**Background**

A consumer brand wants a ready-to-fly toy quadcopter for beginners aged 14 and up, made under contract. It flies indoors and in calm, dry weather, and is sold with or without the brand's clip-on camera. The maker moulds and assembles plastic toys, and buys in motors and electronics.

**Goals**

- Flying mass 148 g without the camera.
- Hover for 18 minutes on a charge without the camera, on 17 W.
- With the 7 g camera and the battery at 3.8 V, full lift at least 1.3 times the weight.
- Hold its height with the sticks released.
- Show nose from tail at dusk.
- Stop all rotors within 0.5 s if one is blocked. A hand switch must cut the motors' power.
- Keep its battery when it backs into a wall at 2 m/s.
- On one side, the landing gear bears three times the flying weight downward and once sideways.
- The owner changes the battery without tools, and blades and landing gear with at most a small screwdriver.

**Constraints**

- 200,000 a year. Aim for an ex-works cost of US$14 with battery, without remote.
- Ready to fly, at most 340 × 340 × 135 mm.
- The camera clips into four belly slots, 11 mm across the body by 2 mm, centred 6 and 14 mm ahead of and behind the body's centre. Its three-pole plug, 1.25 mm pitch, sits 32 mm ahead of the centre and 17.3 mm to one side. Keep 55 mm free between belly and ground.
- The brand's clip-on guards need an outward slot of 14 × 4 mm, less moulding draft, at each rotor.
- The battery is charged outside the aircraft on the brand's 3.7 V lead, with a two-pole socket of 3 mm pitch.
- The maker's moulds open in one straight pull, without sliding cores. Assembly is by hand, with nothing to adjust.

**Design reasoning**

**What has to be lifted**

The pieces add up to about 169 g: 64 g of shells, door and covers, a 38 g cell, 23 g of motors and 44 g of everything else. That is over the target, so I size the drive for 169 g, and for 176 g with the camera. With about 6% of the thrust lost on the arms, each rotor must give 1.66 N / 4 / 0.94 = 0.44 N in hover.

**Slow blades, geared motors**

Hover power falls as the propeller grows. Small 65 mm propellers straight on the motors would need twice the ideal power of 135 mm ones, and would halve the flight time. At the size limit, 155 mm propellers fit with 30 mm between discs. They need about 15% more torque for the same thrust, which means more current or a wider gear and pod, and longer arms. I take 135 mm propellers on a 165 mm square. They span 300 mm and leave 30 mm between discs.

Each needs about 5 mN m in hover. A coreless 8.5 × 20 mm motor gives 0.66 mN m per ampere, so direct drive would take 7.6 A, close to its stall current of 3.7 V / 0.45 ohm = 8.2 A. Brushless motors could turn these blades directly, but each needs a three-phase controller. The cost aim rules them out. One spur stage, 10 to 55 teeth, brings hover down to about 1.55 A at 27,000 rpm.

At that speed the motor needs 1.86 V of back-EMF and 0.70 V for its resistance, or 69% of 3.7 V. Four motors then draw 4.3 A from the cell, and the electronics and the drop in the wires bring it to about 4.5 A.

**Motor shaft down, gears under the pod**

Gears on top would lie under the blades, so the propeller would have to come off to reach them. I stand the motor shaft down, 13 mm inboard of the rotor, so the wheel runs at the pod's bottom, behind a removable cover. The blades pass about 6 mm over the motor caps.

At module 0.4 the teeth are small, and the 13 mm centres must hold. ABS seats in the shell could creep beside a warm motor and let them drift. One carrier in glass-filled PBT holds both motor and shaft. Nylon could swell by 1% in damp air, which opens the centres by 0.13 mm and leaves only 1.13 teeth in contact instead of 1.42.

The 1.96 mm shaft of hardened 420 steel runs in two oil-filled bronze bushes, 14.5 mm apart at their middles. At 7.5 mN m the gear loads the lower bush with about 0.9 N. Over 2 × 2.5 mm that is 0.18 MPa at 0.62 m/s, which is light duty for sintered bronze.

Lift runs from the propeller through its screw, a nylon sleeve, the shaft, an E-clip and the wheel's hub to the lower bush. The propellers are polypropylene, which bends in a knock. Two flats drive each one, and two keys on its sleeve refuse the other hand.

**Two shells that open straight**

Separate arms would add four joints to a body that has to stay light. I split the whole body at one level seam instead: two ABS shells with 1 mm walls, and each arm a closed tube once they meet. The wires are laid in the open half.

At 200,000 a year every plastic piece is injection moulded. Straight-pull moulds shape the details. The vents in the motor caps are open to the top, and the guard slots are cored from below. The door hinge's cradles open upward, and its lips are formed from below, so nothing is drilled and no pin is fitted. Shafts are cold formed, grooved, hardened and ground. The foams are die cut.

**A battery that leaves by the tail**

A 1,800 mAh pouch cell, 34 × 57 × 10 mm, slides in on two ledges with 1.2 mm over it for swelling. A strap would be lighter but leaves the pouch exposed. The door closes the bay, and a foam cushion on it holds the cell forward.

At 2 m/s the 38 g cell carries 0.076 J. With 3 to 3.5 mm of stroke before it meets the door's ribs, the mean force is about 25 N. I estimate that the latch holds 55 N.

**Legs**

The camera sets the height. Two U-shaped nylon skids, 77 mm apart, carry the belly 65.5 mm above the ground. Each has two round pegs that locate and bear, and two barbed tongues that let go when pulled. A side load of 1.73 N, shared by two pegs on a 69 mm lever, bends each with 60 N mm. That is 15 MPa in a 3.4 mm peg, and under 20 MPa with the downward load added. If the skid lands on one end, one peg takes nearly everything, about 35 MPa.

**Current, plugs and wires**

The board holds each motor to 3 A, so the cell gives at most about 12.5 A. A 10C cell gives 18 A, and the battery plug bears 15 A. The slide switch carries only 0.1 A and turns on a main MOSFET that feeds the motors.

A motor pair and a light pair run in notches inside each arm. The switch has a plug series of its own, because a light's lead in its socket would put an LED in the supply. The battery's socket hangs on a flying lead, so the plugs are parted outside the bay. A pressure sensor under open-cell foam serves height hold. Green lights in front and red behind show the heading.

**Building and mending**

Lenses, lights, switch and camera socket go into the lower shell first, then the four drives, the board and its plugs, the battery and the door. The upper shell closes over them, with 16 screws from below. Shafts drop in from above; wheels, clips and covers follow from below, then propellers and skids.

A propeller is one screw, and a wheel is two screws and a clip. A motor is a long job: the wheels hide the screws that tie the pods together, so all four pods must be stripped first.

**Check against the brief**

- Mass 148 g: missed, at about 169 g. The shells weigh the most. Even 0.8 mm walls would save at most a fifth of 64 g, or 13 of the 21 g.
- Hover 18 minutes: 80% of 1.8 Ah at 4.5 A gives 19 minutes. The margin is thin; to be tested.
- 17 W: 3.7 V × 4.5 A = 16.7 W on paper, a margin of only 2%; to be tested.
- Lift 1.3 times the weight with camera: about 1.45 estimated at 3.8 V; to be tested. It takes 2.3 A a motor, above the 2.2 A rating, so full throttle is for short climbs. A full cell brings 2.7 A, and nothing limits the time yet: the controller needs a limit worked out from the motor's heating.
- Height hold: to be tested.
- Nose and tail at dusk: met from below, by colour. The lenses face down, so the view from the side is to be tested; if it is too faint, they must stand out below the arms.
- Blocked rotor: to be tested. Left to coast, the blades would turn for about 1.5 s, so a MOSFET across each motor shorts it after the cut. At 0.5 ohm with its wires, that brakes a rotor with (5.5 × 0.66 mN m/A)² / 0.5 ohm = 0.026 mN m for each rad/s. I estimate the rotor's inertia at 2,600 g mm², which gives a time constant of 0.1 s. With the air's drag and about 0.3 mN m of friction, it stops from 6,500 rpm in about 0.37 s. A cut after 0.2 s would be too late, at 0.57 s in all, so the controller cuts all four motors after 0.1 s. That makes 0.47 s, a thin margin. Below about 40% throttle a blocked motor can't reach the board's 3 A, so there the controller takes 80% of the stalled current for that throttle as the sign.
- Switch cuts the motors: met; it turns off the main MOSFET that feeds them.
- Battery kept at 2 m/s: to be tested; the mean force is 25 N against an estimated 55 N. The peak governs, about 50 N if the force rises evenly, so the cushion's curve has still to be worked out. A tail-first fall from 1 m is missed: it brings 0.37 J, over 100 N, and may open the door. A pouch thrown out can be pierced and catch fire, so latch and cushion must be sized and tested for that fall too, which may lengthen the bay.
- Landing loads: to be tested. The pegs bear under 20 MPa on a level landing and about 35 MPa on one end; their square roots, which raise that, and their sockets in the shell are not worked out, and must be before moulds are cut.
- Owner's changes: met; the battery and skids come out by hand, a propeller with one screw. With flats alone, either hand of propeller would fit every shaft, and a wrong one can flip the aircraft at take-off. So each sleeve has two keys askew to its flats, and the two hands' sleeves are mirror images, which costs a second sleeve mould. A wrong propeller stands at least 6 mm high, and its screw reaches only 3.8 mm past the hub's floor, so it can't be fastened. The motor plugs are all alike and can be mixed up. A run before packing, one rotor at a time with its propeller on, catches swapped plugs and sleeves.
- Size: met, 300 × 300 × 119 mm of 340 × 340 × 135 mm.
- Camera, guards and charging lead: met. The four 11 × 2 mm slots and the 1.25 mm socket sit where asked, each pod has its 14 × 4 mm slot, and the battery's plug has 3 mm pitch; 65.5 mm is free under the belly, against 55 mm.
- Straight-pull moulds, nothing to adjust: met; no piece needs a slide, and the carrier sets the gears' centres.
- Cost: not costed, so US$14 isn't shown; quotes are needed before release. Brushed motors, one battery cell and moulds without slides serve it.

The model that follows doesn't have a latch and cushion for the 1 m fall yet, and they hold up its release. Will you accept 169 g?

design.py (build123d, millimetres) builds the pieces and their assembly, and ends with product, the parts list, where each made piece names the folder of its shop programs. Its other words: bodies: what moves as one, the first standing still; joins: how the copies of a body hold; joints: a tree, each at 0 in the pose drawn; after: joints that move first; holds_by: the pair that keeps a setting, or hand, or load; stops: copies that meet at the end of a range; couples: gears, screws, belts and cables; cables: drawn only; order: each copy with the way it comes from, and how far; show: about six seconds of the product at work; comes_out: pulls right out; limbs: a latch, tab or flap that bends as part of its piece; yearly: how many are made in a year; spec: the ratings, loads, sizes and flows of such a product; drives: what moves each axis; tools: tool points with their payload; balances: it walks, flies, swims or balances. Part 1 of 2:

FILE: design.py
"""Toy quadcopter: two moulded shells, four geared rotors, two skids. The nose points to -y."""

import functools
import math

from build123d import *


# ---- Layout. Heights are measured from the seam between the shells; "along" runs out along an arm.
ROTOR_SQUARE = 165
SEAM = 87  # above the floor
ROTOR_AT = ROTOR_SQUARE / math.sqrt(2)
ARM_ANGLES = (-45, 45, 135, 225)  # front right, rear right, rear left, front left
PROP_ANGLES = (43, -38, 25, -51)
WALL = 1

# ---- Hull: a dome that flows into four arms
DOME, BELLY = 23, 13.5  # above and below the seam, at the centre
WAIST = 39.5  # from the centre to the rim between two arms
ARM_AT, ARM_WIDTH, ARM_TOP, ARM_BOTTOM = 95, 14.4, 11.2, 6.5  # the arm where it meets its pod
ARM_END, ARM_FLARE = 104, 2.2  # inside the pod; the arm widens by this much a side to blend into it
CROWN = 45  # how far the dome's rounding reaches along the ridge
WAIST_FLAT = 13  # half the straight stretch of the rim at the waist
LEAN = 1  # each half is widest this far beyond the seam, which gives its draft

# ---- Pods; teardrop outlines are (radius, radius of the lobe, the lobe's place)
POD = (14, 8.5, -14)
POD_TOP, POD_EDGE, POD_BLEND = 8, 3.6, 1.5
COLLAR, COLLAR_END = -2.2, -3.6
SKIRT = (13.35, 7, -13.5)
SKIRT_END = -13
CAP_AT, CAP_D, CAP_TOP = -14, 13.8, 15
CAP_VENTS, VENT_WIDTH, VENT_LOW = 5, 2.2, 11
GUARD_SLOT = (14, 4)
NECK_HOLE, MOTOR_STOP = 5.2, 0.4  # round the sleeve; over the motor
COVER_SCREWS = (14.6, -20.5)
COVER_TOP, COVER_BOTTOM, COVER_SEAT = -12, -16, -14.2
DECK = -9

# ---- Tapping screws, 1.7 mm
PILOT, CLEAR, BOSS_D, HEAD_ROOM = 1.35, 1.9, 3.7, 3.5
SHELL_SCREWS = ((61, 10.8), (90, 5.8))  # along, height at which the two bosses meet
SHELL_GRIP, SPIGOT, SPIGOT_SEAT, COVER_PILOT_END = 1.3, 0.7, 4.3, -7.4
WIRE_WAY, WIRE_NOTCH, WIRE_FLOOR = 4.5, 1.3, -2.2  # notches in the ribs
RIB, WAIST_RIB, EAR = 1, 9, 1.2

# ---- Belly box and battery bay
BOX_WIDTH, BOX_LENGTH, BOX_BOTTOM = 44, 80, -21.5
CELL_SIZE = (34, 57, 10)  # pouch cell 103455, with its protection board
CELL_Y, CELL_Z, CELL_OUT, CELL_SWELL = 3.9, -17.7, 70, 1.2
CELL_FRONT, CELL_REAR, CELL_TOP = CELL_Y - CELL_SIZE[1] / 2, CELL_Y + CELL_SIZE[1] / 2, CELL_Z + CELL_SIZE[2]
BAY_HALF, BAY_FLARE, GUIDE, LEDGE = 17.7, 0.8, 1.25, (6.5, 13.2)  # side guides, their lead-in and root; the flat ledges under the cell
SHELF, SHELF_EDGE = CELL_TOP + CELL_SWELL, 13.8
DOOR_STOP = 33.55  # the rear shelves' ends
SHELVES = ((-18.3, -12.5, -7.5, 2.8), (18.7, 26, DOOR_STOP, 3.5))  # front edge, start and end of the lead-in ramp, its rise
TAB_AT, TAB = (20.5, 35.8), (0.95, 3.6, 3.2)  # the upper shell's gate tabs: thick, wide, long
SWITCH_Y, SWITCH_Z, SWITCH_WELL = -32, -13.3, (28, 11.6, 3.5)  # the well takes a fingertip on either side of the lever
SWITCH_HOLES, SWITCH_TRAVEL, SWITCH_LEVER, SWITCH_REACH, SWITCH_HEIGHT, SWITCH_TAGS = 15, 3, 3, 8, 5, 2.8  # slide switch SS-12F15G8
CAMERA_SLOTS, CAMERA_SLOT, CAMERA_SOCKET, CAMERA_COLLAR = (-14, -6, 6, 14), (11, 2), (17.3, -32), 6  # for the optional camera's clip and plug

# ---- Battery door; its own sizes are measured from the hinge
HINGE_Y, HINGE_Z, SILL = 41, -19.3, 38.9
LUG_X, LUG_WIDTH, LUG_FROM, LIP_WIDTH = 11, 9, 36.8, 2.4
AXLE_D, AXLE_FLATS, AXLE_PLAY, KNUCKLE, NOTCH = 2, 1.2, 0.2, 1.45, 2
DOOR_FACE, DOOR_WALL, DOOR_FOOT, DOOR_TOP, DOOR_SWING = -1.4, 1.2, -0.55, 19.1, 160
DOOR_HALF, DOOR_BACK, DOOR_RIBS = BAY_HALF - 0.25, DOOR_FACE - DOOR_WALL, DOOR_STOP + 0.05 - HINGE_Y
HEEL_REACH, HEEL_THICK = 3.2, 1.4
RIB_SLOPE = (3, 14.6)  # the ribs rise between these heights, which leaves the cushion 3.5 of stroke
LATCH_ROOT, LATCH_TIP, LATCH_TOP, LATCH_LEAF, LATCH_RIB = 15, -3, 17.6, 2, 1.8  # the arm lies across the door, over a rib
LATCH_TRAVEL, LATCH_PAD, THUMB = 1.6, 2.4, 8  # at its tip, which then lands on the rib; how far the pad stands out, and its width
LATCH_BARB, BARB_WIDTH, BARB_FACE = 0.7, 3.6, -2.9  # behind the upper shell's rim; about 5 N of a finger free it
LATCH_TURN = round(math.degrees(LATCH_TRAVEL / (LATCH_ROOT - LATCH_TIP)), 1)
CUSHION = (22, 8, 8)  # foam on the door, which the cell squeezes by a quarter

# ---- Skids; rows are (height, outer y, inner y, thickness)
SKID_X = 38.5
SKID_ROWS = ((68, 38, 22.5, 4.5), (62, 38.8, 25.2, 4.5), (56, 40.6, 30.6, 4.5), (50, 42.3, 35.4, 4.4), (44, 43, 38.2, 4.3), (38, 43.1, 39.4, 4.2), (32, 43.1, 39.7, 4.2))
SKID_BEND = 3.6
SKID_KNEE, SKID_TOE_IN = 39.7, 24  # inside this y the heads turn in by this angle
PEG_Y, PEG_D, PEG_LENGTH, PEG_PLAY = 34, 3.4, 9, 0.04  # the outer prong locates and bears
TONGUE_Y, TONGUE = 27, (2.8, 2.2)  # the inner prong springs
PEG_TOP = SKID_ROWS[0][0] + PEG_LENGTH - SEAM
TONGUE_BARB, TONGUE_CATCH = 0.55, PEG_TOP - 2.4
PAD_CORNERS = (34.5, 26)
PAD_ROWS = ((-18, 0.2), (-14.5, 0.6), (-11, 1.3), (-7, 2.4))  # height, flare
PAD_EDGE, PAD_BLEND = 1.3, 4

# ---- Lights
LAMP_AT, LAMP_SIZE, LAMP_ROOF = 75.5, (17, 6), -3.4
LENS_WALL, LENS_CURVE, HOOK_WIDTH, HOOK_BARB = 1, 8.6, 2.4, 0.35
LENS_CATCH = LAMP_ROOF + WALL + 0.2
LED_D, LED_PITCH, LED_LEGS, LED_SEAT = 3, 2.5, 4, -1.6

# ---- Rotor drive
MODULE, PINION_TEETH, GEAR_TEETH, SHIFT = 0.4, 10, 55, 0.35
PINION_TIP, GEAR_TIP, DEDENDUM = 0.95, 1, 1.35  # in modules; 1.42 teeth are in contact, and 1.13 with the centres 0.13 wide
PINION_PLAY, GEAR_PLAY = 0.04, 0.08  # each one's share of the backlash
MOTOR_AT = -MODULE * (PINION_TEETH + GEAR_TEETH) / 2
MOTOR_D, MOTOR_LENGTH, MOTOR_SHAFT, MOTOR_REACH, MOTOR_FACE = 8.5, 20, 1, 5, -9  # coreless 8520
PINION_FACE, GEAR_FACE, GEAR_HUB, GEAR_Z, GEAR_SPOKES = 4, 2.5, 2.7, -13.3, 5  # the hub leaves the rotor 0.45 of end float
BUSH_BORE, BUSH_D, BUSH_LENGTH = 2, 4, 2.5
BUSH_Z = (-10.2, 4.3)
TUBE_D, SOCKET_D, SOCKET_TOP = 6, 10.6, 3.5
CARRIER_Z, CARRIER_PLATE, CARRIER_SCREWS = -1.5, 1.1, ((-3.8, 7.3), (-3.8, -7.3))  # these screws tie both shells together through the carrier
SHAFT_D, SHAFT_TIP, SHAFT_FLATS, GEAR_FIT = 1.96, 1.76, 1.55, 0.04  # journal, knurl, and the flats that the gear slides on
SHAFT_END, FLATS_TOP, TIP_FROM, SHAFT_LENGTH = -1.35, GEAR_HUB + 0.05, 26.3, 33.3  # from the gear's underside
CLIP_GROOVE, CLIP_SLOT, CLIP_D, CLIP_T, CLIP_MOUTH = 1.5, 0.5, 4, 0.4, 1.28  # E-clip DIN 6799, 1.5
KNURL_GRIP, MOTOR_GRIP, BUSH_GRIP, PINION_GRIP = 0.08, 0.06, 0.05, 0.03  # knurls are drawn plain, at their mean diameter
MOTOR_RIBS, BUSH_RIBS = 3, 6  # the socket's wall springs between its ribs, so a thumb pushes the motor in
SLEEVE_D, SLEEVE_Z, SLEEVE_TOP, SLEEVE_FLATS, FLAT_LENGTH = 3.9, 6.85, 27.5, 3, 6.5
KEYS, KEYS_Z, KEYS_TOP, KEYS_PLAY = (6.8, 1.4), 9, 19, 0.4  # askew to the flats: the other hand's hub stands 6 high, out of its screw's reach; the play leaves the drive to the flats

# ---- Propeller; rows are (radius, leading y, trailing y, leading z, trailing z, thickness), from the hub's top
HUB_D, HUB_TOP, HUB_LENGTH, HUB_FLOOR = 6.4, 30.5, 18.5, 1.2
HUB_CROWN = (5.6, 1.2)  # across, high: it rises level with the blades and takes the two gates
BLADE_ROWS = ((1.5, 2.1, -2.1, -1.1, -2.2, 1.9), (4.5, 2.7, -3.3, -0.2, -3.3, 1.9), (8.5, 3.3, -6.6, 0.5, -5.4, 1.6), (13, 3.7, -11, 0.7, -7.5, 1.4),
              (17, 3.8, -14.3, 0.7, -8.7, 1.3), (20.5, 3.8, -15, 0.7, -8.6, 1.3), (26, 3.7, -14.2, 0.7, -7.8, 1.3), (35, 3.5, -12.6, 0.6, -6.5, 1.2),
              (45, 3.2, -10.8, 0.6, -5.1, 1.1), (54, 3, -9.2, 0.5, -3.8, 1), (61, 2.8, -7.9, 0.4, -2.8, 1), (65, 2.4, -6.9, 0.3, -2.2, 0.9),
              (66.6, 1.5, -5.8, 0.1, -1.8, 0.9), (67.3, 0.2, -4.4, -0.2, -1.4, 0.9))
BLADE_EDGE, BLADE_ROUND, CAMBER = 0.8, 0.3, 0.05

# ---- Flight board, and the places of its sockets
BOARD_SIZE, BOARD_CORNER, BOARD_Y, BOARD_Z, BOARD_T = (44, 44), 3, 3, -0.7, 1
BOARD_SCREWS = [(x, BOARD_Y + y) for x in (-16, 16) for y in (-18.5, 18.5)]
MOTOR_SOCKETS = [(sx * 18.3, BOARD_Y + sy * 11.5) for sx, sy in ((1, -1), (1, 1), (-1, 1), (-1, -1))]
LIGHT_SOCKETS = [(sx * 18.8, BOARD_Y + sy * 3.6) for sx, sy in ((1, -1), (1, 1), (-1, 1), (-1, -1))]
SWITCH_SOCKET, CAMERA_HEADER_AT, BATTERY_PADS, AERIAL_AT, BAROMETER_AT = (-9.5, -1.2), (9.4, -15.8), (8, 21.5), (-8, -16), (8.5, -1)
BATTERY_PITCH, MOTOR_PITCH, LIGHT_PITCH = 3, 2, 1.25  # BT3.0, BT2.0, Molex PicoBlade
BATTERY_PIN, MOTOR_PIN, LIGHT_PIN, PIN_TAIL = 1.5, 1, 0.35, 2.3
BATTERY_HOLE, MOTOR_HOLE, LIGHT_HOLE, AERIAL_HOLE = 1.4, 1.2, 0.5, 0.6
BATTERY_HEADER, MOTOR_HEADER, LIGHT_HEADER, CAMERA_HEADER = (8, 4.6, 6), (6, 4.2, 6), (4.25, 3.2, 4.2), (5.5, 3.2, 4.2)
SWITCH_HEADER, SWITCH_PITCH, SWITCH_GRIP = (4.5, 3.5, 4.5), 1.5, 1.1  # JST ZH: a series of its own, so that the switch's lead and a light's can't be swapped
SWITCH_PIN, SWITCH_PIN_HOLE, SWITCH_PIN_TAIL = 0.5, 0.73, 2.7  # JST ZH
SOCKET_FLOOR, PLUG_GRIP, BATTERY_GRIP, SOCKET_BACK, FOAM, FOAM_CORNER = 1.2, 1.8, 5, 4, (6, 3), 1
PLUG_STOWED, LEAD_LOOP = (-8.5, 14), -2  # where the mated battery plugs lie on the cell, and where the board's lead turns back

UP = (Align.CENTER, Align.CENTER, Align.MIN)
DOWN = (Align.CENTER, Align.CENTER, Align.MAX)
ARMS = [Rot(0, 0, angle) for angle in ARM_ANGLES]
PODS = [arm * Pos(ROTOR_AT, 0, 0) for arm in ARMS]


# ======== The skin

def ridge(centre, at_pod, along):
    """Height of an arm's ridge: round over the centre, running out straight toward the pod."""
    return centre - (centre - at_pod) * (math.hypot(along, CROWN) - CROWN) / (math.hypot(ARM_AT, CROWN) - CROWN)


def rim(spread):
    """The rim between two arms is a hyperbola, along x across = constant, flattened at the waist and flared at the pod. spread is along^2 - across^2."""
    arm, waist = ARM_AT * ARM_WIDTH / 2, WAIST**2 / 2
    return arm + (waist - arm) * math.exp(-((spread / (2 * WAIST * WAIST_FLAT)) ** 2)) + ARM_FLARE * ARM_END * (spread / ARM_END**2) ** 10


@functools.cache
def hull(side, inset=0):
    """Dome (side 1) or belly (side -1) with the arms: one patch of elliptical sections from ridge to rim, mirrored and repeated."""
    def height(p):
        return LEAN + ridge(*((DOME, ARM_TOP) if side > 0 else (BELLY, ARM_BOTTOM)), math.hypot(p.X, p.Y))

    def level(p):
        return (p.X * p.Y / rim(p.X**2 - p.Y**2)) ** 2 + (p.Z / height(p)) ** 2

    sections = []
    for i in range(25):
        top = Vector(ARM_END * i / 24, 0)
        spread = top.X * (top.X + 60) * ARM_END / (ARM_END + 60)
        along = math.sqrt((spread + math.hypot(spread, 2 * rim(spread))) / 2)
        sections.append([])
        for j in range(13):
            p = top + (Vector(along, rim(spread) / along) - top) * math.sin(math.pi * j / 24)
            p += Vector(0, 0, height(p) * math.sqrt(1 - level(p)) if j < 12 else 0)
            normal = Vector(*(level(p + d) - level(p - d) for d in (Vector(0.01, 0, 0), Vector(0, 0.01, 0), Vector(0, 0, 0.01)))).normalized()
            p -= normal * inset
            sections[-1].append(Vector(ARM_END if i == 24 else p.X, p.Y, side * (p.Z - LEAN)))
    patch = Face.make_surface_from_array_of_points(sections, tol=0.005, min_deg=3, max_deg=5)
    flanks = [patch, patch.mirror(Plane.XZ)]
    chord = Edge.make_line(sections[-1][-1], (ARM_END, -sections[-1][-1].Y, -side * LEAN))
    tip = Face(Wire([chord, *(flank.edges().sort_by(Axis.X)[-1] for flank in flanks)]))
    outline = [chord, *(flank.edges().sort_by(Axis.Z)[0 if side > 0 else -1] for flank in flanks)]
    base = Face(Wire([arm * edge for arm in ARMS for edge in outline]))
    return Solid(Shell([base, *(arm * face for arm in ARMS for face in (*flanks, tip))]))


def teardrop(outline, z=0, inset=0):
    r, lobe, at = outline[0] - inset, outline[1] - inset, outline[2]
    nx = (r - lobe) / at
    ny = math.sqrt(1 - nx * nx)
    with BuildSketch(Plane.XY.offset(z)) as drop:
        with BuildLine():
            nose = ThreePointArc((r * nx, -r * ny), (r, 0), (r * nx, r * ny))
            flank = Line(nose @ 1, (at + lobe * nx, lobe * ny))
            tail = ThreePointArc(flank @ 1, (at - lobe, 0), (at + lobe * nx, -lobe * ny))
            Line(tail @ 1, nose @ 0)
        make_face()
    return drop.sketch


def pod_top(inset):
    with BuildPart() as pod:
        extrude(teardrop(POD, 0, inset), POD_TOP - inset, taper=2)
        fillet(pod.edges().group_by(Axis.Z)[-1], POD_EDGE - inset)
    return pod.part


def motor_cap(inset):
    with BuildPart() as cap:
        with Locations((CAP_AT, 0, 0)):
            Cone(CAP_D / 2 - inset, CAP_D / 2 - 0.3 - inset, CAP_TOP - inset, align=UP)
        fillet(cap.edges().group_by(Axis.Z)[-1], 1.2 - inset)
    return cap.part


@functools.cache
def upper_skin(inset=0):
    with BuildPart() as skin:
        add(hull(1, inset))
        split(bisect_by=Plane.XY, keep=Keep.TOP)
        add(at_each(PODS, pod_top(inset)))
        if not inset:
            fillet(skin.edges(Select.NEW).filter_by(lambda edge: edge.center().Z > WALL), POD_BLEND)
        add(at_each(PODS, motor_cap(inset)))
    return skin.part


def pod_skirt(inset, end):
    with BuildPart() as pod:
        loft([teardrop(POD, 0, inset), teardrop(POD, COLLAR + inset / 3, inset + 0.1), teardrop(SKIRT, COLLAR_END + inset / 3, inset), teardrop(SKIRT, end, inset + 0.016 * (COLLAR_END - end))], ruled=True)
    return pod.part


def skid_x(y):
    """The middle of a skid's thickness, from the plane of its rail."""
    return -max(SKID_KNEE - abs(y), 0) * math.tan(math.radians(SKID_TOE_IN))


PEG_AT, TONGUE_AT = (Pos(SKID_X + skid_x(y), y, 0) for y in (PEG_Y, TONGUE_Y))


def skid_pad(inset):
    """The flared pad under the rear right arm's root."""
    with BuildPart() as pad:
        for k, (z, flare) in enumerate(PAD_ROWS):
            with BuildSketch(Plane.XY.offset(z + (inset if k in (0, len(PAD_ROWS) - 1) else 0))):
                Polygon(*((SKID_X + skid_x(y), y) for y in PAD_CORNERS), (BOX_WIDTH / 2 - 3, 29.5), align=None)
                offset(amount=3.1 + flare - inset * 1.03)
        loft()
        fillet(pad.edges().group_by(Axis.Z)[0], PAD_EDGE - inset)
    return pad.part


def four_ways(shape):
    return [shape, shape.mirror(Plane.YZ), shape.rotate(Axis.Z, 180), shape.mirror(Plane.XZ)]


def belly_box(inset):
    with BuildPart() as box:
        with BuildSketch(Plane.XY.reverse()):
            RectangleRounded(BOX_WIDTH - 2 * inset, BOX_LENGTH - 2 * inset, 3.4 - inset)
        extrude(amount=-BOX_BOTTOM - inset, taper=1)
        fillet(box.edges().group_by(Axis.Z)[0], 1.6 - inset)
    return box.part


@functools.cache
def lower_skin(inset=0, skirt_end=SKIRT_END):
    with BuildPart() as skin:
        add(hull(-1, inset))
        split(bisect_by=Plane.XY, keep=Keep.BOTTOM)
        add(four_ways(skid_pad(inset)))
        fillet(skin.edges(Select.NEW), PAD_BLEND + inset)
        add(belly_box(inset))
        skirt = pod_skirt(inset, skirt_end)
        add([pod * skirt for pod in PODS])
    return skin.part


# ======== Shells

def post(d, low, high, draft=0.6):
    """A round boss, pin or hole, d across at its top, that widens downward by its draft."""
    with BuildPart() as pin:
        with Locations((0, 0, low)):
            if draft:
                Cone(d / 2 + (high - low) * math.tan(math.radians(draft)), d / 2, high - low, align=UP)
            else:
                Cylinder(d / 2, high - low, align=UP)
    return pin.part


def block(x, y, z, draft=0.6, corner=0):
    """A rib, pad or window between those limits that narrows from z[0] toward z[1]."""
    with BuildPart() as rib:
        with BuildSketch(Plane((sum(x) / 2, sum(y) / 2, z[0]), (1, 0, 0), (0, 0, z[1] - z[0]))):
            size = abs(x[1] - x[0]), abs(y[1] - y[0])
            RectangleRounded(*size, corner) if corner else Rectangle(*size)
        extrude(amount=abs(z[1] - z[0]), taper=draft)
    return rib.part


def pilot(mouth, floor):
    """The cored hole for a tapping screw; it widens toward its mouth."""
    return post(PILOT - 0.05, mouth, floor) if floor > mouth else post(PILOT - 0.05, -mouth, -floor).rotate(Axis.X, 180)


def about(middle, width):
    return middle - width / 2, middle + width / 2


def at_each(places, *shapes):
    return [place * shape for place in places for shape in shapes]


def cap_vents():
    with BuildPart() as vents:
        with BuildSketch(Plane.YZ.offset(CAP_D / 2 - 1.9)):
            half = VENT_WIDTH / 2
            Polygon((0, VENT_LOW), (half, VENT_LOW + half), (half + 0.1, CAP_TOP + 1), (-half - 0.1, CAP_TOP + 1), (-half, VENT_LOW + half), align=None)  # open to the top
        extrude(amount=2.4)
    return [pod * Pos(CAP_AT, 0, 0) * Rot(0, 0, 360 * k / CAP_VENTS) * vents.part for pod in PODS for k in range(CAP_VENTS)]


def guard_slots():
    return at_each(PODS, block((POD[0] - 5, POD[0] + 2), about(0, GUARD_SLOT[0]), (-0.5, GUARD_SLOT[1]), 2))


def make_upper_shell():
    with BuildPart() as room:
        add(upper_skin(WALL))
        for along, meet in SHELL_SCREWS:
            add(at_each(ARMS, Pos(along, 0, 0) * post(BOSS_D + 0.2, meet - SPIGOT, DOME, -0.6)), mode=Mode.SUBTRACT)
        add(four_ways(block(about(TAB_AT[0], TAB[0] + 0.3), (TAB_AT[1] - TAB[1] / 2 - 0.2, WAIST + 6), (DOME * 0.7, 0))), mode=Mode.SUBTRACT)
        stop = block((3.4, CAP_D / 2), about(0, RIB + 0.1), (CAP_TOP, MOTOR_FACE + MOTOR_LENGTH + MOTOR_STOP))  # two ribs in each cap keep the motor in mesh
        add(at_each(PODS, *(Pos(CAP_AT, 0, 0) * Rot(0, 0, side * 180 / CAP_VENTS) * stop for side in (-1, 1))), mode=Mode.SUBTRACT)
        ties = [Rot(0, 0, math.degrees(math.atan2(y, x))) * block((math.hypot(x, y) + 1, POD[0] + 1), about(0, RIB + 0.1), (POD_TOP, 0.5)) for x, y in CARRIER_SCREWS]
        add(at_each(PODS, *ties), mode=Mode.SUBTRACT)
    with BuildPart() as shell:
        add(upper_skin())
        add(room.part, mode=Mode.SUBTRACT)
        add(four_ways(block(about(TAB_AT[0], TAB[0]), about(TAB_AT[1], TAB[1]), (0.5, -TAB[2]), 0)))
        plate = CARRIER_Z + CARRIER_PLATE  # two bosses in each pod bear on the carrier and take its screws
        add(at_each(PODS, *(Pos(x, y, 0) * post(BOSS_D + 0.2, plate, POD_TOP - WALL / 2, -0.6) for x, y in CARRIER_SCREWS)))
        add(at_each(PODS, *(Pos(x, y, 0) * pilot(plate - 1, POD_TOP - WALL - 0.1) for x, y in CARRIER_SCREWS)), mode=Mode.SUBTRACT)
        for along, meet in SHELL_SCREWS:
            add(at_each(ARMS, Pos(along, 0, 0) * pilot(meet - 1, ridge(DOME, ARM_TOP, along) - WALL - 0.1)), mode=Mode.SUBTRACT)
        add([*cap_vents(), *guard_slots(), *at_each(PODS, post(NECK_HOLE, POD_TOP - 2, POD_TOP + 1, 0))], mode=Mode.SUBTRACT)
    return shell.part


def arm_fittings():
    """What stands inside one arm of the lower shell, below the seam."""
    with BuildPart() as fittings:
        for along, _ in SHELL_SCREWS:
            add(Pos(along, 0, 0) * post(HEAD_ROOM + 2 * WALL + 0.3, -BELLY, 0))
            add(block(about(along, RIB + 0.2), about(0, 30), (-BELLY, 0)))
            add([block(about(along, 3), about(side * WIRE_WAY, WIRE_NOTCH), (1, WIRE_FLOOR), 1) for side in (-1, 1)], mode=Mode.SUBTRACT)
        add(block(about(LAMP_AT, LAMP_SIZE[0] + 2 * WALL + 0.3), about(0, LAMP_SIZE[1] + 2 * WALL + 0.3), (-BELLY, LAMP_ROOF + WALL), 0.6, 2.2))
        add(Pos(LAMP_AT, 0, 0) * post(LED_D + 2 * WALL + 0.15, LAMP_ROOF, LED_SEAT, 0))
        add(Pos(ROTOR_AT + COVER_SCREWS[1], 0, 0) * post(BOSS_D, SKIRT_END, COVER_PILOT_END + WALL + 0.6))
        add([Pos(ROTOR_AT + x, y, 0) * post(HEAD_ROOM + 2 * WALL - 0.1, DECK - 1, CARRIER_Z) for x, y in CARRIER_SCREWS])
    return fittings.part


def both_sides(*shapes):
    return [side for shape in shapes for side in (shape, shape.mirror(Plane.YZ))]


def under_shelf(shelf, x, lift=0, past=0):
    """All that lies under a shelf and its ramp, between those x; lift raises it, and past lengthens it at both ends."""
    front, knee, end, rise = shelf
    with BuildPart() as body:
        with BuildSketch(Plane.YZ.offset(x[0])):
            top = rise * (end + past - knee) / (end - knee)
            Polygon((front - past, BOX_BOTTOM - 1), (end + past, BOX_BOTTOM - 1), (end + past, SHELF + lift + top), (knee - lift / 4, SHELF + lift), (front - past, SHELF + lift), align=None)
        extrude(amount=x[1] - x[0])
    return body.part


def bay_fittings():
    """Ledges, guides, shelves and end wall of the battery bay, the seats of switch and sockets, and the ribs at the waist."""
    with BuildPart() as fittings:
        add(both_sides(block(LEDGE, (CELL_FRONT - 0.5, LUG_FROM + 1), (BOX_BOTTOM, CELL_Z))))
        add(both_sides(block((BAY_HALF, BAY_HALF + GUIDE), (CELL_FRONT - GUIDE - 0.1, BOX_LENGTH / 2 + 1), (BOX_BOTTOM, SHELF + WALL - 0.1))))
        add(block(about(0, 2 * BAY_HALF + GUIDE), (CELL_FRONT - GUIDE, CELL_FRONT), (BOX_BOTTOM, CELL_TOP - 1)))
        add(both_sides(*(under_shelf(shelf, (SHELF_EDGE, BAY_HALF + WALL), WALL) for shelf in SHELVES)))
        for x, y in BOARD_SCREWS:
            side = math.copysign(1, x)
            add(block((side * (BAY_HALF + 0.4), side * (BOX_WIDTH / 2 + 2)), about(y, RIB + 0.25), (BOX_BOTTOM, SHELF - 1)))
            add(Pos(x, y, 0) * post(BOSS_D, SHELF + 0.5, BOARD_Z))
        add(block(about(0, SWITCH_WELL[0] + 2 * WALL), (-BOX_LENGTH / 2, CELL_FRONT - 0.5), (BOX_BOTTOM, BOX_BOTTOM + SWITCH_WELL[2] + WALL), 3))
        add([Pos(x, SWITCH_Y, 0) * post(BOSS_D, BOX_BOTTOM, SWITCH_Z) for x in about(0, SWITCH_HOLES)])
        add(block((CAMERA_SOCKET[0] - CAMERA_HEADER[1] / 2 - WALL - 0.15, BOX_WIDTH / 2), about(CAMERA_SOCKET[1], CAMERA_HEADER[0] + 2 * WALL + 0.3), (BOX_BOTTOM, BOX_BOTTOM + CAMERA_COLLAR)))
        add(four_ways(PEG_AT * Rot(0, 0, 45) * block((-PEG_D / 2 - 1.1, 9), about(0, PEG_D + 2.2), (PAD_ROWS[0][0], PEG_TOP + WALL), 0.6, PEG_D / 2 + 1)))
        add(four_ways(TONGUE_AT * block((-TONGUE[0] / 2 - 1.15, 9), (-9, TONGUE[1] / 2 + 1.2), (PAD_ROWS[0][0], TONGUE_CATCH), 0.6, 1.2)))
        add(four_ways(block((BOX_WIDTH / 2 + 1, WAIST + 3), about(WAIST_RIB, RIB + 0.2), (-BELLY, 0))))
    return fittings.part


def locating_ears():
    """The ribs' ends rise past the seam, inside the upper shell's wall."""
    ears = four_ways(block((WAIST - WALL - 2.6, WAIST - WALL - 0.25), about(WAIST_RIB, RIB - 0.1), (-0.5, EAR), 0))
    for along, _ in SHELL_SCREWS:
        wall = rim(along**2) / along - WALL - 0.3
        ears += at_each(ARMS, *(block(about(along, RIB - 0.1), (side * max(wall - 2, WIRE_WAY + WIRE_NOTCH / 2 + 0.05), side * wall), (-0.5, EAR), 0) for side in (-1, 1)))
    return ears


def from_below():
    """Pockets, sockets and screw wells that open downward."""
    arm = [block(about(LAMP_AT, LAMP_SIZE[0] + 0.2), about(0, LAMP_SIZE[1] + 0.2), (-BELLY, LAMP_ROOF), 0.6, 1.3)]
    arm += [Pos(along, 0, 0) * (post(HEAD_ROOM, -3, meet - SPIGOT - SHELL_GRIP) + post(HEAD_ROOM + 0.35, -BELLY, -2)) for along, meet in SHELL_SCREWS]
    arm += [Pos(ROTOR_AT + x, 0, 0) * pilot(SKIRT_END - 1, COVER_PILOT_END) for x in COVER_SCREWS]
    arm += [Pos(ROTOR_AT + x, y, 0) * post(HEAD_ROOM, DECK - 2, CARRIER_Z - SHELL_GRIP) for x, y in CARRIER_SCREWS]
    with BuildPart() as gear_room:
        extrude(teardrop(SKIRT, SKIRT_END - 0.1, WALL + 0.17), DECK - WALL - SKIRT_END + 0.1, taper=1)
        add(Pos(COVER_SCREWS[1], 0, 0) * post(BOSS_D, SKIRT_END - 1, DECK), mode=Mode.SUBTRACT)
    pockets = [*at_each(ARMS, *arm), *at_each(PODS, gear_room.part)]
    pockets += four_ways(PEG_AT * post(PEG_D + PEG_PLAY, PAD_ROWS[0][0] - 1, PEG_TOP))
    pockets += four_ways(TONGUE_AT * block(about(0, TONGUE[0] + 0.25), (-TONGUE[1] / 2 - TONGUE_BARB - 0.25, TONGUE[1] / 2 + 0.17), (PAD_ROWS[0][0] - 1, TONGUE_CATCH + 0.5)))
    for shelf in SHELVES:  # the windows under the shelves vent the bay
        window = block((SHELF_EDGE - 0.5, BAY_HALF + 0.2), (shelf[0] - 0.5, shelf[2] + 0.5), (BOX_BOTTOM - 0.5, 0))
        pockets += both_sides(window & under_shelf(shelf, (0, BOX_WIDTH), past=1))
    pockets += both_sides(block((LEDGE[0] + WALL, LEDGE[1] - WALL), (CELL_FRONT + 0.2, SILL - 0.4), (BOX_BOTTOM - 0.5, CELL_Z - WALL), 1, 0.8))
    return [*pockets, block(about(0, SWITCH_WELL[0]), about(SWITCH_Y, SWITCH_WELL[1]), (BOX_BOTTOM - 0.1, BOX_BOTTOM + SWITCH_WELL[2]), 3, 1.5)]


def door_way():
    """The jambs flare out from the bay's guides, which leads the cell in."""
    jamb = [(BAY_HALF - BAY_FLARE, SILL - 2), (BAY_HALF + BAY_FLARE, SILL + 1.5), (BAY_HALF + BAY_FLARE, SILL + 9)]
    with BuildPart() as way:
        with BuildSketch(Plane.XY.offset(BOX_BOTTOM + WALL)):
            Polygon(*jamb, *((-x, y) for x, y in jamb[::-1]), align=None)
        extrude(amount=-BOX_BOTTOM, taper=-0.6)
    return way.part


def hinge_lug():
    """A ledge runs out through the doorway and ends, round, as a lug."""
    with BuildPart() as lug:
        with BuildSketch(Plane.YZ.offset(LUG_X)):
            with Locations((HINGE_Y, HINGE_Z)):
                Circle(HINGE_Z - BOX_BOTTOM)
                Rectangle(HINGE_Y - LUG_FROM, 2 * (HINGE_Z - BOX_BOTTOM), align=(Align.MAX, Align.CENTER))
        extrude(amount=LUG_WIDTH / 2, both=True)
        split(bisect_by=Plane.XY.offset(CELL_Z), keep=Keep.BOTTOM)
    return lug.part


def hinge_slot(x, length, way):
    """A slot for the door's axle that is open upward (way 1) or downward (way -1)."""
    with BuildPart() as slot:
        with BuildSketch(Plane.YZ.offset(x)):
            SlotCenterPoint((HINGE_Y, HINGE_Z + way * AXLE_D), (HINGE_Y, HINGE_Z), AXLE_D + AXLE_PLAY)
        extrude(amount=length / 2, both=True)
    return slot.part


def hinge_cradles():
    """Each lug carries the axle in two cradles."""
    return both_sides(*(hinge_slot(LUG_X + side * (LUG_WIDTH + LIP_WIDTH + 1) / 4, (LUG_WIDTH - LIP_WIDTH + 1) / 2, 1) for side in (-1, 1)))


def hinge_windows():
    """Between the cradles, two lips reach over the axle, with a window beneath them."""
    return both_sides(hinge_slot(LUG_X, LIP_WIDTH, -1))


def camera_seat():
    (x, y), (length, width, _) = CAMERA_SOCKET, CAMERA_HEADER
    return block(about(x, width + 0.25), about(y, length + 0.25), (BOX_BOTTOM + CAMERA_COLLAR + 1, BOX_BOTTOM - 1))


def guard_peg_holes():
    return at_each(PODS, Pos(COVER_SCREWS[0], 0, 0) * post(1.6, COVER_PILOT_END + 1.3, 1, -0.6))


def make_lower_shell():
    fittings = arm_fittings()
    with BuildPart() as room:
        add(lower_skin(WALL, DECK))
        add([*at_each(ARMS, fittings), bay_fittings()], mode=Mode.SUBTRACT)
    with BuildPart() as shell:
        add(lower_skin())
        add(at_each(PODS, Pos(COVER_SCREWS[0], 0, 0) * post(BOSS_D + 0.2, SKIRT_END, 0, -0.6), Pos(COVER_SCREWS[1], 0, 0) * post(BOSS_D + 0.1, SKIRT_END, COLLAR_END - 1, -0.6)))
        add(room.part, mode=Mode.SUBTRACT)
        add([*at_each(ARMS, *(Pos(along, 0, 0) * post(HEAD_ROOM + 2 * WALL, 0, meet) for along, meet in SHELL_SCREWS)), *locating_ears()])
        add([door_way(), block(about(0, 2 * BAY_HALF), (SILL, SILL + 5), (BOX_BOTTOM - 1, BOX_BOTTOM + 2), 0)], mode=Mode.SUBTRACT)
        add(both_sides(hinge_lug()))
        mouth = block(about(LUG_X, LIP_WIDTH + 1), about(HINGE_Y, AXLE_FLATS + 0.15), (HINGE_Z, CELL_Z + 1), 0)
        add([*from_below(), *guard_peg_holes(), *hinge_cradles(), *hinge_windows(), *both_sides(mouth)], mode=Mode.SUBTRACT)
        holes = [Pos(LAMP_AT, 0, 0) * post(LED_D + 0.15, LAMP_ROOF - 1, 0, 0)]
        holes += [block((LAMP_AT + side * (LAMP_SIZE[0] / 2 - 1.9), LAMP_AT + side * (LAMP_SIZE[0] / 2 - 0.02)), about(0, HOOK_WIDTH + 0.4), (LAMP_ROOF - 1, 0), 0) for side in (-1, 1)]
        for along, meet in SHELL_SCREWS:
            holes += [Pos(along, 0, 0) * post(CLEAR, meet - 3, meet, 0), Pos(along, 0, 0) * post(SPIGOT_SEAT, meet - SPIGOT, meet + 1, -5)]
        holes += [Pos(ROTOR_AT + x, y, 0) * post(CLEAR, CARRIER_Z - 2, CARRIER_Z + 1, 0) for x, y in CARRIER_SCREWS]
        holes += [Pos(ROTOR_AT + x, 0, 0) * post(d + 0.1, DECK - 2, DECK + 0.5, 0) for x, d in ((0, TUBE_D), (MOTOR_AT, SOCKET_D))]
        add(at_each(ARMS, *holes), mode=Mode.SUBTRACT)
        holes = [Pos(x, y, 0) * pilot(0, SHELF + WALL + 0.2) for x, y in BOARD_SCREWS]
        holes += [Pos(x, SWITCH_Y, 0) * pilot(SWITCH_Z + 1, BOX_BOTTOM + SWITCH_WELL[2] + 0.6) for x in about(0, SWITCH_HOLES)]
        holes += [block(about(0, SWITCH_LEVER + SWITCH_TRAVEL + 1), about(SWITCH_Y, SWITCH_LEVER + 1), (BOX_BOTTOM, SWITCH_Z), 0)]
        holes += [block(about(0, CAMERA_SLOT[0]), about(y, CAMERA_SLOT[1]), (BOX_BOTTOM - 1, BOX_BOTTOM + 2), 0, 0.9) for y in CAMERA_SLOTS]
        add([*holes, camera_seat()], mode=Mode.SUBTRACT)
    return shell.part


def cover_body(inset=0):
    with BuildPart() as body:
        extrude(teardrop(SKIRT, COVER_BOTTOM + inset, inset - WALL + 0.05), COVER_TOP - COVER_BOTTOM - inset, taper=-0.7)
        add([Pos(x, 0, 0) * post(BOSS_D + 2 * (WALL - inset) + 0.3, COVER_BOTTOM + inset, COVER_TOP, -0.7) for x in COVER_SCREWS])
    return body.part


def make_pod_cover():
    """A shallow cup over the gears; its rim laps the pod's skirt."""
    with BuildPart() as cover:
        add(cover_body())
        chamfer(cover.edges().group_by(Axis.Z)[0], 0.25)
        with BuildPart(mode=Mode.SUBTRACT):
            extrude(teardrop(SKIRT, COVER_BOTTOM + WALL, 0.06), COVER_TOP - COVER_BOTTOM, taper=-0.7)
            add([Pos(x, 0, 0) * post(HEAD_ROOM + 2 * WALL, COVER_BOTTOM, SKIRT_END, 0) for x in COVER_SCREWS], mode=Mode.SUBTRACT)
            add([Pos(x, 0, 0) * post(BOSS_D + 0.3, SKIRT_END, COVER_TOP + 1, 0) for x in COVER_SCREWS])
        with Locations([(x, 0, COVER_SEAT) for x in COVER_SCREWS]):
            Cylinder(HEAD_ROOM / 2, 3, align=DOWN, mode=Mode.SUBTRACT)
            Hole(CLEAR / 2)
        with BuildSketch(Plane.XY.offset(COVER_BOTTOM)):  # cooling holes
            with PolarLocations(7.5, 6, 30):
                Circle(2.4)
            with Locations((MOTOR_AT, 0)):
                Circle(1.8)
        extrude(amount=WALL, mode=Mode.SUBTRACT)
    return cover.part


def lens_floor():
    """The plane that touches the arm's underside at the lamp."""
    slope = (ridge(BELLY, ARM_BOTTOM, LAMP_AT - 1) - ridge(BELLY, ARM_BOTTOM, LAMP_AT + 1)) / 2
    return Plane((0, 0, -ridge(BELLY, ARM_BOTTOM, LAMP_AT)), x_dir=(1, 0, slope), z_dir=(-slope, 0, 1))


def make_light_lens():
    """Flush with the arm; two hooks snap over the lamp pocket's end walls."""
    length, width, catch = LAMP_SIZE[0] - 0.2, LAMP_SIZE[1] - 0.2, LENS_CATCH
    with BuildPart() as lens:
        add(block(about(0, length), about(0, width), (-BELLY + 3, LAMP_ROOF), 0.6, 1.2))
        with Locations(lens_floor() * Location((0, 0, LENS_CURVE), (0, 90, 0))):
            Cylinder(LENS_CURVE, 40, mode=Mode.INTERSECT)
        with BuildPart(mode=Mode.SUBTRACT):
            add(block(about(0, length + 2), about(0, width - 2 * LENS_WALL - 0.1), (0, -BELLY)))
            add([block((side * (length / 2 - 2.4), side * length), about(0, width + 2), (0, -BELLY), 0.6) for side in (-1, 1)])
            with Locations(lens_floor() * Location((0, 0, LENS_CURVE), (0, 90, 0))):
                Cylinder(LENS_CURVE - LENS_WALL, 40, mode=Mode.INTERSECT)
        for side in (-1, 1):
            end, root = length / 2 - 0.03, lens_floor().from_local_coords((side * length / 2, 0, 0.6)).Z
            with BuildSketch(Plane.XZ):
                hook = ((end - LENS_WALL - 0.1, root), (end, root), (end + 0.06, catch), (end + HOOK_BARB + 0.13, catch), (end + HOOK_BARB + 0.13, catch + 0.3), (end - 0.2, catch + 1.7), (end - LENS_WALL + 0.05, catch + 1.7))
                Polygon(*[(side * x, z) for x, z in hook[::side]], align=None)
            extrude(amount=HOOK_WIDTH / 2, both=True)
    return lens.part


def latch_gap():
    """What parts the latch's arm from the door: a slit under it, with a round root, and the room round its tip."""
    under = LATCH_TOP - LATCH_LEAF
    with BuildSketch() as gap:
        with Locations(((LATCH_ROOT + LATCH_TIP - WALL) / 2, under - LATCH_TRAVEL / 2)):
            SlotOverall(LATCH_ROOT - LATCH_TIP + WALL, LATCH_TRAVEL)
        Polygon((LATCH_TIP - WALL - 0.2, under - LATCH_TRAVEL), (LATCH_TIP, under - LATCH_TRAVEL), (LATCH_TIP, LATCH_TOP), (LATCH_ROOT, LATCH_TOP), (LATCH_ROOT, DOOR_TOP + 1),
                (LATCH_TIP - WALL - 0.2, DOOR_TOP + 1), align=None)
    return gap.sketch


def door_ribs():
    """Behind the plate: a rib at each side, which shuts on a shelf, and the latch's arm with its post and the rib under it."""
    low, depth = LATCH_TOP - LATCH_LEAF - LATCH_TRAVEL - LATCH_RIB, DOOR_BACK - DOOR_RIBS
    with BuildPart() as ribs:
        with BuildSketch(Plane.XZ.offset(-DOOR_BACK)):
            with Locations([(side * (DOOR_HALF - DOOR_WALL / 2), LATCH_TOP) for side in (-1, 1)]):
                Rectangle(DOOR_WALL, LATCH_TOP - WALL, align=(Align.CENTER, Align.MAX))
            with Locations((LATCH_TIP - WALL, low)):
                Rectangle(DOOR_HALF - LATCH_TIP + WALL, LATCH_TOP - low, align=(Align.MIN, Align.MIN))
            add(latch_gap(), mode=Mode.SUBTRACT)
        extrude(amount=depth, taper=0.6)
        split(bisect_by=Plane((0, DOOR_BACK, RIB_SLOPE[0]), z_dir=(0, RIB_SLOPE[1] - RIB_SLOPE[0], depth)), keep=Keep.TOP)
    return ribs.part


def make_battery_door():
    """Built about its hinge. Shut, the axle's flats drop between the lugs' lips, and the upper shell keeps it there; open, the lips do.
    The latch's arm is soft downward and stiff against the cell's push, and its barb moves straight down."""
    between, swing = LUG_X - LUG_WIDTH / 2 - 0.15, math.radians(DOOR_SWING)
    heel = (SILL - HINGE_Y) * math.sin(swing) + (BOX_BOTTOM - HINGE_Z) * math.cos(swing)
    crest = LATCH_BARB - HINGE_Z
    with BuildPart() as door:
        with BuildSketch(Plane.XZ.offset(-DOOR_FACE)):
            with Locations((0, DOOR_FOOT)):
                Rectangle(2 * DOOR_HALF, DOOR_TOP - DOOR_FOOT, align=(Align.CENTER, Align.MIN))
            fillet(vertices().group_by(Axis.Y)[-1], 0.8)
            add(latch_gap(), mode=Mode.SUBTRACT)
        extrude(amount=DOOR_WALL)
        add(door_ribs())
        with BuildSketch(Plane.YZ):  # the knuckles
            Circle(KNUCKLE)
            Polygon((DOOR_BACK, DOOR_FOOT), (0, DOOR_FOOT), (0, KNUCKLE), (DOOR_FACE, NOTCH + 1), (DOOR_BACK, NOTCH + 1), align=None)
        extrude(amount=DOOR_HALF, both=True)
        add(both_sides(block((between, LUG_X + LUG_WIDTH / 2 + 0.15), (DOOR_BACK - 1, KNUCKLE + 1), (-KNUCKLE - 1, NOTCH), 0)), mode=Mode.SUBTRACT)
        add(both_sides(block((between, LUG_X + LUG_WIDTH / 2 + 0.15), (DOOR_FACE, KNUCKLE + 1), (0, NOTCH + 2), 0)), mode=Mode.SUBTRACT)
        with BuildSketch(Plane.YZ):  # the heel, which stops the open door under the sill
            Polygon((DOOR_FACE, heel), (HEEL_REACH, heel), (HEEL_REACH, heel + HEEL_THICK), (DOOR_FACE, heel + HEEL_THICK + 0.5), align=None)
        extrude(amount=between, both=True)
        Cylinder(AXLE_D / 2, 2 * DOOR_HALF, rotation=(0, 90, 0))
        add(both_sides(*(block(about(LUG_X, LIP_WIDTH + 0.6), (side * AXLE_FLATS / 2, side * AXLE_D), about(0, AXLE_D + 1), 0) for side in (-1, 1))), mode=Mode.SUBTRACT)
        with BuildSketch(Plane.XY.offset(LATCH_TOP - LATCH_LEAF)):  # the thumb pad, which runs out toward the arm's root
            Polygon((LATCH_TIP, DOOR_FACE), (DOOR_HALF, DOOR_FACE), (LATCH_TIP + THUMB, DOOR_FACE + LATCH_PAD), (LATCH_TIP, DOOR_FACE + LATCH_PAD), align=None)
            fillet(vertices().group_by(Axis.Y)[-1], 1.2)
        extrude(amount=LATCH_LEAF)
        with BuildSketch(Plane.YZ.offset(LATCH_TIP + 0.2)):  # the barb
            Polygon((BARB_FACE, LATCH_TOP - 0.5), (BARB_FACE, crest), (BARB_FACE - 0.5, crest - 0.15), (DOOR_RIBS + 0.3, LATCH_TOP - 0.1), (DOOR_RIBS + 0.3, LATCH_TOP - 0.5), align=None)
        extrude(amount=BARB_WIDTH)
    return door.part


def make_battery_cushion():
    """Self-adhesive. It holds the cell against the bay's end wall, and spreads its push in a crash."""
    with BuildPart() as cushion:
        with BuildSketch():
            RectangleRounded(*CUSHION[:2], FOAM_CORNER)
        extrude(amount=CUSHION[2])
    return cushion.part


# ======== Rotor drive

def crush_ribs(count, d, grip, r, length, lead_in):
    """Straight ribs of radius r that grip a part of diameter d, the first on +x; they stand on z = 0 and taper at their tops."""
    with BuildPart() as ribs:
        with PolarLocations((d - grip) / 2 + r, count):
            Cylinder(r, length, align=UP)
            with Locations((0, 0, length)):
                Cone(r, r / 4, lead_in, align=UP)
    return ribs.part


def make_motor_carrier():
    """Motor socket and shaft tube on one plate, which sets the mesh. Glass-filled polyester: neither damp nor the motor's heat opens it."""
    top, low = CARRIER_Z + CARRIER_PLATE, MOTOR_FACE - 1
    with BuildPart() as carrier:
        with BuildSketch(Plane.XY.offset(CARRIER_Z)):
            Polygon((0.8, 0), CARRIER_SCREWS[0], (MOTOR_AT, 0), CARRIER_SCREWS[1], align=None)
            offset(amount=2)
        extrude(amount=CARRIER_PLATE)
        for x, d, high in ((0, TUBE_D, BUSH_Z[1] + BUSH_LENGTH - 0.2), (MOTOR_AT, SOCKET_D, SOCKET_TOP)):
            add(Pos(x, 0, 0) * post(d, low, CARRIER_Z, -0.6).rotate(Axis.Z, 90))
            add(Pos(x, 0, 0) * post(d - 0.05, CARRIER_Z, high).rotate(Axis.Z, 90))
        add(block((MOTOR_AT + MOTOR_D / 2, -1.5), about(0, RIB), (CARRIER_Z, DECK + 1)))
        with BuildSketch(Plane.XZ):
            seat, waist = BUSH_D / 2 + 0.04, BUSH_D / 2 - 0.45
            Polygon((0, low), (seat + 0.15, low), (seat, low + 0.3), (seat, BUSH_Z[0] + BUSH_LENGTH), (waist, BUSH_Z[0] + BUSH_LENGTH), (waist - 0.07, CARRIER_Z + 2), (waist, BUSH_Z[1]), (seat, BUSH_Z[1]),
                    (seat, BUSH_Z[1] + BUSH_LENGTH - 0.5), (seat + 0.15, BUSH_Z[1] + BUSH_LENGTH - 0.2), (0, BUSH_Z[1] + BUSH_LENGTH - 0.2), align=None)
        revolve(axis=Axis.Z, mode=Mode.SUBTRACT)
        with BuildSketch(Plane.XZ.shift_origin((MOTOR_AT, 0, 0))):
            bore = MOTOR_D / 2 + 0.04
            Polygon((0, low), (2.8, low), (2.8, MOTOR_FACE), (bore, MOTOR_FACE), (bore + 0.12, SOCKET_TOP - 0.3), (bore + 0.3, SOCKET_TOP), (0, SOCKET_TOP), align=None)
        revolve(axis=Axis((MOTOR_AT, 0, 0), (0, 0, 1)), mode=Mode.SUBTRACT)
        add(Pos(MOTOR_AT, 0, MOTOR_FACE) * crush_ribs(MOTOR_RIBS, MOTOR_D, MOTOR_GRIP, 0.4, SOCKET_TOP - MOTOR_FACE - 1.5, 1))
        add([seat * crush_ribs(BUSH_RIBS, BUSH_D, BUSH_GRIP, 0.4, BUSH_LENGTH - 0.9, 0.4) for seat in (Pos(0, 0, BUSH_Z[1]), Pos(0, 0, BUSH_Z[0] + BUSH_LENGTH) * Rot(180, 0, 0))])
        add(block(about(MOTOR_AT, 2.4), about(0, SOCKET_D + 2), (SOCKET_TOP + 1, top + 0.3), 2), mode=Mode.SUBTRACT)  # slits: the socket springs, and the can cools
        with Locations([(x, y, top) for x, y in CARRIER_SCREWS]):
            Hole(CLEAR / 2)
    return carrier.part


def gear_outline(teeth, shift, addendum, play):
    """Involute teeth, 20 degrees; a tooth lies on +x."""
    pitch, pressure = MODULE * teeth / 2, math.radians(20)
    base, tip, root = pitch * math.cos(pressure), pitch + MODULE * (addendum + shift), pitch - MODULE * (DEDENDUM - shift)
    half = (MODULE * (math.pi / 2 + 2 * shift * math.tan(pressure)) - play) / (2 * pitch) + math.tan(pressure) - pressure

    def flank(r, k, side):
        roll = math.acos(min(base / r, 1))
        turn = 2 * math.pi * k / teeth + side * (half - math.tan(roll) + roll)
        return r * math.cos(turn), r * math.sin(turn)

    radii = [root + (tip - root) * k / 5 for k in range(6)]
    with BuildSketch() as outline:
        with BuildLine():
            for k in range(teeth):
                rise = Spline(*(flank(r, k, -1) for r in radii))
                fall = Spline(*(flank(r, k, 1) for r in radii[::-1]))
                Line(rise @ 1, fall @ 0)
                Line(fall @ 1, flank(root, k + 1, -1))
        make_face()
    return outline.sketch


def make_pinion():
    with BuildPart() as pinion:
        extrude(gear_outline(PINION_TEETH, SHIFT, PINION_TIP, PINION_PLAY), PINION_FACE)
        with Locations((0, 0, PINION_FACE)):
            CounterSinkHole((MOTOR_SHAFT - PINION_GRIP) / 2, MOTOR_SHAFT / 2 + 0.2)
    return pinion.part


def make_spur_gear():
    """It slides on the shaft's flats, over a clip, so that it can be changed through the pod's cover."""
    with BuildPart() as gear:
        extrude(gear_outline(GEAR_TEETH, -SHIFT, GEAR_TIP, GEAR_PLAY), GEAR_FACE)
        add(post(MODULE * GEAR_TEETH - 3.7, 1, GEAR_FACE, -2), mode=Mode.SUBTRACT)
        add(post(4.6, 1, GEAR_HUB, 1))
        with BuildSketch():
            Circle((SHAFT_D + GEAR_FIT) / 2)
            Rectangle(SHAFT_FLATS + GEAR_FIT, 2 * SHAFT_D, mode=Mode.INTERSECT)
            with PolarLocations(6, GEAR_SPOKES):
                Circle(2)
        extrude(amount=GEAR_HUB, mode=Mode.SUBTRACT)
        chamfer(gear.faces().sort_by(Axis.Z)[-1].inner_wires()[0].edges(), 0.2)
    return gear.part

def shaft_profile(journal=SHAFT_D):
    """Radius and height from the underside of the gear: journal and knurled tip."""
    r, tip = journal / 2, SHAFT_TIP / 2
    return [(0, SHAFT_END), (SHAFT_FLATS / 2 - 0.05, SHAFT_END), (r, SHAFT_END + r - SHAFT_FLATS / 2), (r, TIP_FROM - 0.3), (tip, TIP_FROM), (tip, SHAFT_LENGTH - 0.3), (tip - 0.2, SHAFT_LENGTH), (0, SHAFT_LENGTH)]


def make_rotor_shaft():
    with BuildPart() as shaft:
        with BuildSketch(Plane.XZ):
            Polygon(*shaft_profile(), align=None)
            with Locations((CLIP_GROOVE / 2, 0)):
                Rectangle(SHAFT_D, CLIP_SLOT, align=(Align.MIN, Align.MAX), mode=Mode.SUBTRACT)
        revolve(axis=Axis.Z)
        add(both_sides(block((SHAFT_FLATS / 2, SHAFT_D), about(0, 2 * SHAFT_D), (SHAFT_END - 1, FLATS_TOP), 0)), mode=Mode.SUBTRACT)
    return shaft.part


def sleeve_body(play=0):
    """The sleeve's outside: a slim taper with two driving flats."""
    with BuildPart() as body:
        add(post(SLEEVE_D - 0.3 + play, KEYS_Z, SLEEVE_TOP))
        add(post(SLEEVE_D, SLEEVE_Z, KEYS_Z, -0.6))  # the mould parts under the keys
        flats = SLEEVE_TOP - FLAT_LENGTH + 4 * play
        add([block(about(0, 6), (side * (SLEEVE_FLATS + play) / 2, side * 4), (SLEEVE_TOP + 0.1, flats), 0.6) for side in (-1, 1)], mode=Mode.SUBTRACT)
    return body.part


def sleeve_keys(play=0):
    """Two keys in one bar across the sleeve; with play, the slots for them in the hub."""
    return Rot(0, 0, 45) * block(about(0, KEYS[0]), about(0, KEYS[1] + play), (KEYS_Z, KEYS_TOP + play))


def make_propeller_sleeve_a():
    with BuildPart() as sleeve:
        add(sleeve_body())
        chamfer(sleeve.edges().group_by(Axis.Z)[-1], 0.2)
        add(sleeve_keys())
        with BuildSketch(Plane.XZ):
            slip, grip, step, end = SHAFT_D / 2 + 0.03, (SHAFT_TIP - KNURL_GRIP) / 2, GEAR_Z + TIP_FROM, GEAR_Z + SHAFT_LENGTH
            Polygon((0, SLEEVE_Z), (slip + 0.2, SLEEVE_Z), (slip + 0.05, SLEEVE_Z + 0.3), (slip, step), (grip, step + 0.4), (grip, end), (0.55, end), (0.55, SLEEVE_TOP), (0, SLEEVE_TOP), align=None)  # pilot 1.1 for the screw
        revolve(axis=Axis.Z, mode=Mode.SUBTRACT)
    return sleeve.part


def make_propeller_sleeve_b():
    """The mirror image, for propeller B."""
    with BuildPart() as mirrored:
        add(make_propeller_sleeve_a())
        mirror(about=Plane.XZ, mode=Mode.REPLACE)
    return mirrored.part


def blade_section(r, lead, trail, lead_z, trail_z, thick):
    middle = Vector(lead, lead_z) * 0.55 + Vector(trail, trail_z) * 0.45 + Vector(0, CAMBER * (lead - trail))
    with BuildSketch(Plane.YZ.offset(r)) as section:
        with BuildLine():
            back, face = (Spline((lead - BLADE_ROUND, lead_z + way * BLADE_EDGE / 2), middle + Vector(0, way * thick / 2), (trail + BLADE_ROUND, trail_z + way * BLADE_EDGE / 2)) for way in (1, -1))
            ThreePointArc(back @ 0, (lead, lead_z), face @ 0)
            ThreePointArc(back @ 1, (trail, trail_z), face @ 1)
        make_face()
    return section.sketch


@functools.cache
def blade():
    with BuildPart() as wing:
        loft([blade_section(*row) for row in BLADE_ROWS])
    return wing.part


@functools.cache
def make_propeller_a():
    """Turns anticlockwise, seen from above."""
    floor = SLEEVE_TOP - HUB_TOP
    with BuildPart() as prop:
        Cylinder(HUB_D / 2, -floor, align=DOWN)
        extrude(prop.faces().sort_by(Axis.Z)[0], HUB_LENGTH + floor, taper=0.6)
        Cone(HUB_D / 2, HUB_CROWN[0] / 2, HUB_CROWN[1], align=UP)
        with PolarLocations(0, 2):
            add(blade())
        add(Pos(0, 0, -HUB_TOP) * sleeve_body(0.08), mode=Mode.SUBTRACT)
        chamfer(prop.edges().group_by(Axis.Z)[0].sort_by(SortBy.RADIUS)[0], 0.3)
        add(Pos(0, 0, -HUB_TOP) * sleeve_keys(KEYS_PLAY), mode=Mode.SUBTRACT)
        with Locations((0, 0, HUB_CROWN[1])):
            CounterBoreHole(0.8, 1.5, HUB_CROWN[1] - floor - HUB_FLOOR, 5)
    return prop.part


def make_propeller_b():
    """Turns clockwise."""
    with BuildPart() as prop:
        add(make_propeller_a())
        mirror(about=Plane.XZ, mode=Mode.REPLACE)
    return prop.part


# ======== Skids

def skid_section(z, outer, inner, thick):
    """An oval whose two ends follow the turned-in head."""
    centre = Vector((skid_x(outer) + skid_x(inner)) / 2, (outer + inner) / 2)
    length = Vector(skid_x(outer), outer) - centre
    with BuildSketch(Plane.XY.offset(z)) as section:
        with BuildLine():
            turns = [math.radians(30 * k) for k in range(12)]
            Spline(*(centre + Vector(thick / 2, 0) * math.cos(t) + length * math.sin(t) for t in turns), periodic=True)
        make_face()
    return section.sketch


def make_skid():
    top, (low, outer, inner, thick) = SKID_ROWS[0][0], SKID_ROWS[-1]
    foot = SKID_BEND + (outer - inner) / 2
    with BuildPart() as skid:
        loft([skid_section(*row) for row in SKID_ROWS])
        extrude(skid.faces().sort_by(Axis.Z)[0], low - foot)
        revolve(skid.faces().sort_by(Axis.Z)[0], Axis((0, outer - foot, foot), (-1, 0, 0)), 90)
        extrude(skid.faces().filter_by(Plane.XZ)[0], outer - foot)
        with BuildSketch(Plane.XY.offset(top)):
            with Locations((skid_x(PEG_Y), PEG_Y)):
                Circle(PEG_D / 2)
            with Locations((skid_x(TONGUE_Y), TONGUE_Y)):
                RectangleRounded(*TONGUE, 0.6)
        extrude(amount=PEG_LENGTH)
        chamfer(skid.edges().group_by(Axis.Z)[-1], 0.3)
        with BuildSketch(Plane.YZ.offset(skid_x(TONGUE_Y))):  # the barb lets go over 45 degrees, at about 15 N
            face, catch, tip = TONGUE_Y + TONGUE[1] / 2, SEAM + TONGUE_CATCH, top + PEG_LENGTH - 0.4
            Polygon((face - 0.5, catch - 0.5), (face + TONGUE_BARB, catch + TONGUE_BARB), (face + TONGUE_BARB, catch + TONGUE_BARB + 0.25), (face - 0.1, tip), (face - 0.5, tip), align=None)
        extrude(amount=TONGUE[0] / 2 - 0.65, both=True)
        mirror(about=Plane.XZ)
    return skid.part


# ======== Flight board

def poles(count, pitch):
    return [(k - (count - 1) / 2) * pitch for k in range(count)]


def pin_places():
    """Each socket's pins on the board, and the battery lead's two wires, with their hole."""
    rows = [(p, 90, 2, MOTOR_PITCH, MOTOR_HOLE) for p in MOTOR_SOCKETS] + [(p, 90, 2, LIGHT_PITCH, LIGHT_HOLE) for p in LIGHT_SOCKETS]
    rows += [(SWITCH_SOCKET, 0, 2, SWITCH_PITCH, SWITCH_PIN_HOLE), (CAMERA_HEADER_AT, 0, 3, LIGHT_PITCH, LIGHT_HOLE), (BATTERY_PADS, 0, 2, BATTERY_PITCH, BATTERY_HOLE)]
    return [((x + (0 if turn else s), y + (s if turn else 0)), hole) for (x, y), turn, count, pitch, hole in rows for s in poles(count, pitch)]


def make_flight_board():
    with BuildPart() as board:
        with BuildSketch():
            with Locations((0, BOARD_Y)):
                RectangleRounded(*BOARD_SIZE, BOARD_CORNER)
            for place, d in [*pin_places(), *((p, CLEAR) for p in BOARD_SCREWS), (AERIAL_AT, AERIAL_HOLE)]:
                with Locations(place):
                    Circle(d / 2, mode=Mode.SUBTRACT)
        extrude(amount=BOARD_T)
    return board.part


def make_sensor_foam():
    """Open-cell; keeps draught and light off the pressure sensor. It is stuck down along two edges, clear of the sensor's hole."""
    with BuildPart() as foam:
        with BuildSketch():
            RectangleRounded(FOAM[0], FOAM[0], FOAM_CORNER)
        extrude(amount=FOAM[1])
    return foam.part


# ======== Bought parts

def make_tapping_screw(d, length):
    head, high = 1.9 * d, 0.83 * d
    with BuildPart() as screw:
        with BuildSketch(Plane.XZ):
            Polygon((0, -length), (0.15, -length), (d / 2, 0.8 * d - length), (d / 2, 0), (head / 2, 0), (head / 2, 0.58 * high), (0.34 * head, high), (0, high), align=None)
        revolve(axis=Axis.Z)
        with Locations((0, 0, high)):
            with PolarLocations(0, 2, 0, 180):
                Box(0.55 * head, 0.13 * head, high, mode=Mode.SUBTRACT)
    return screw.part
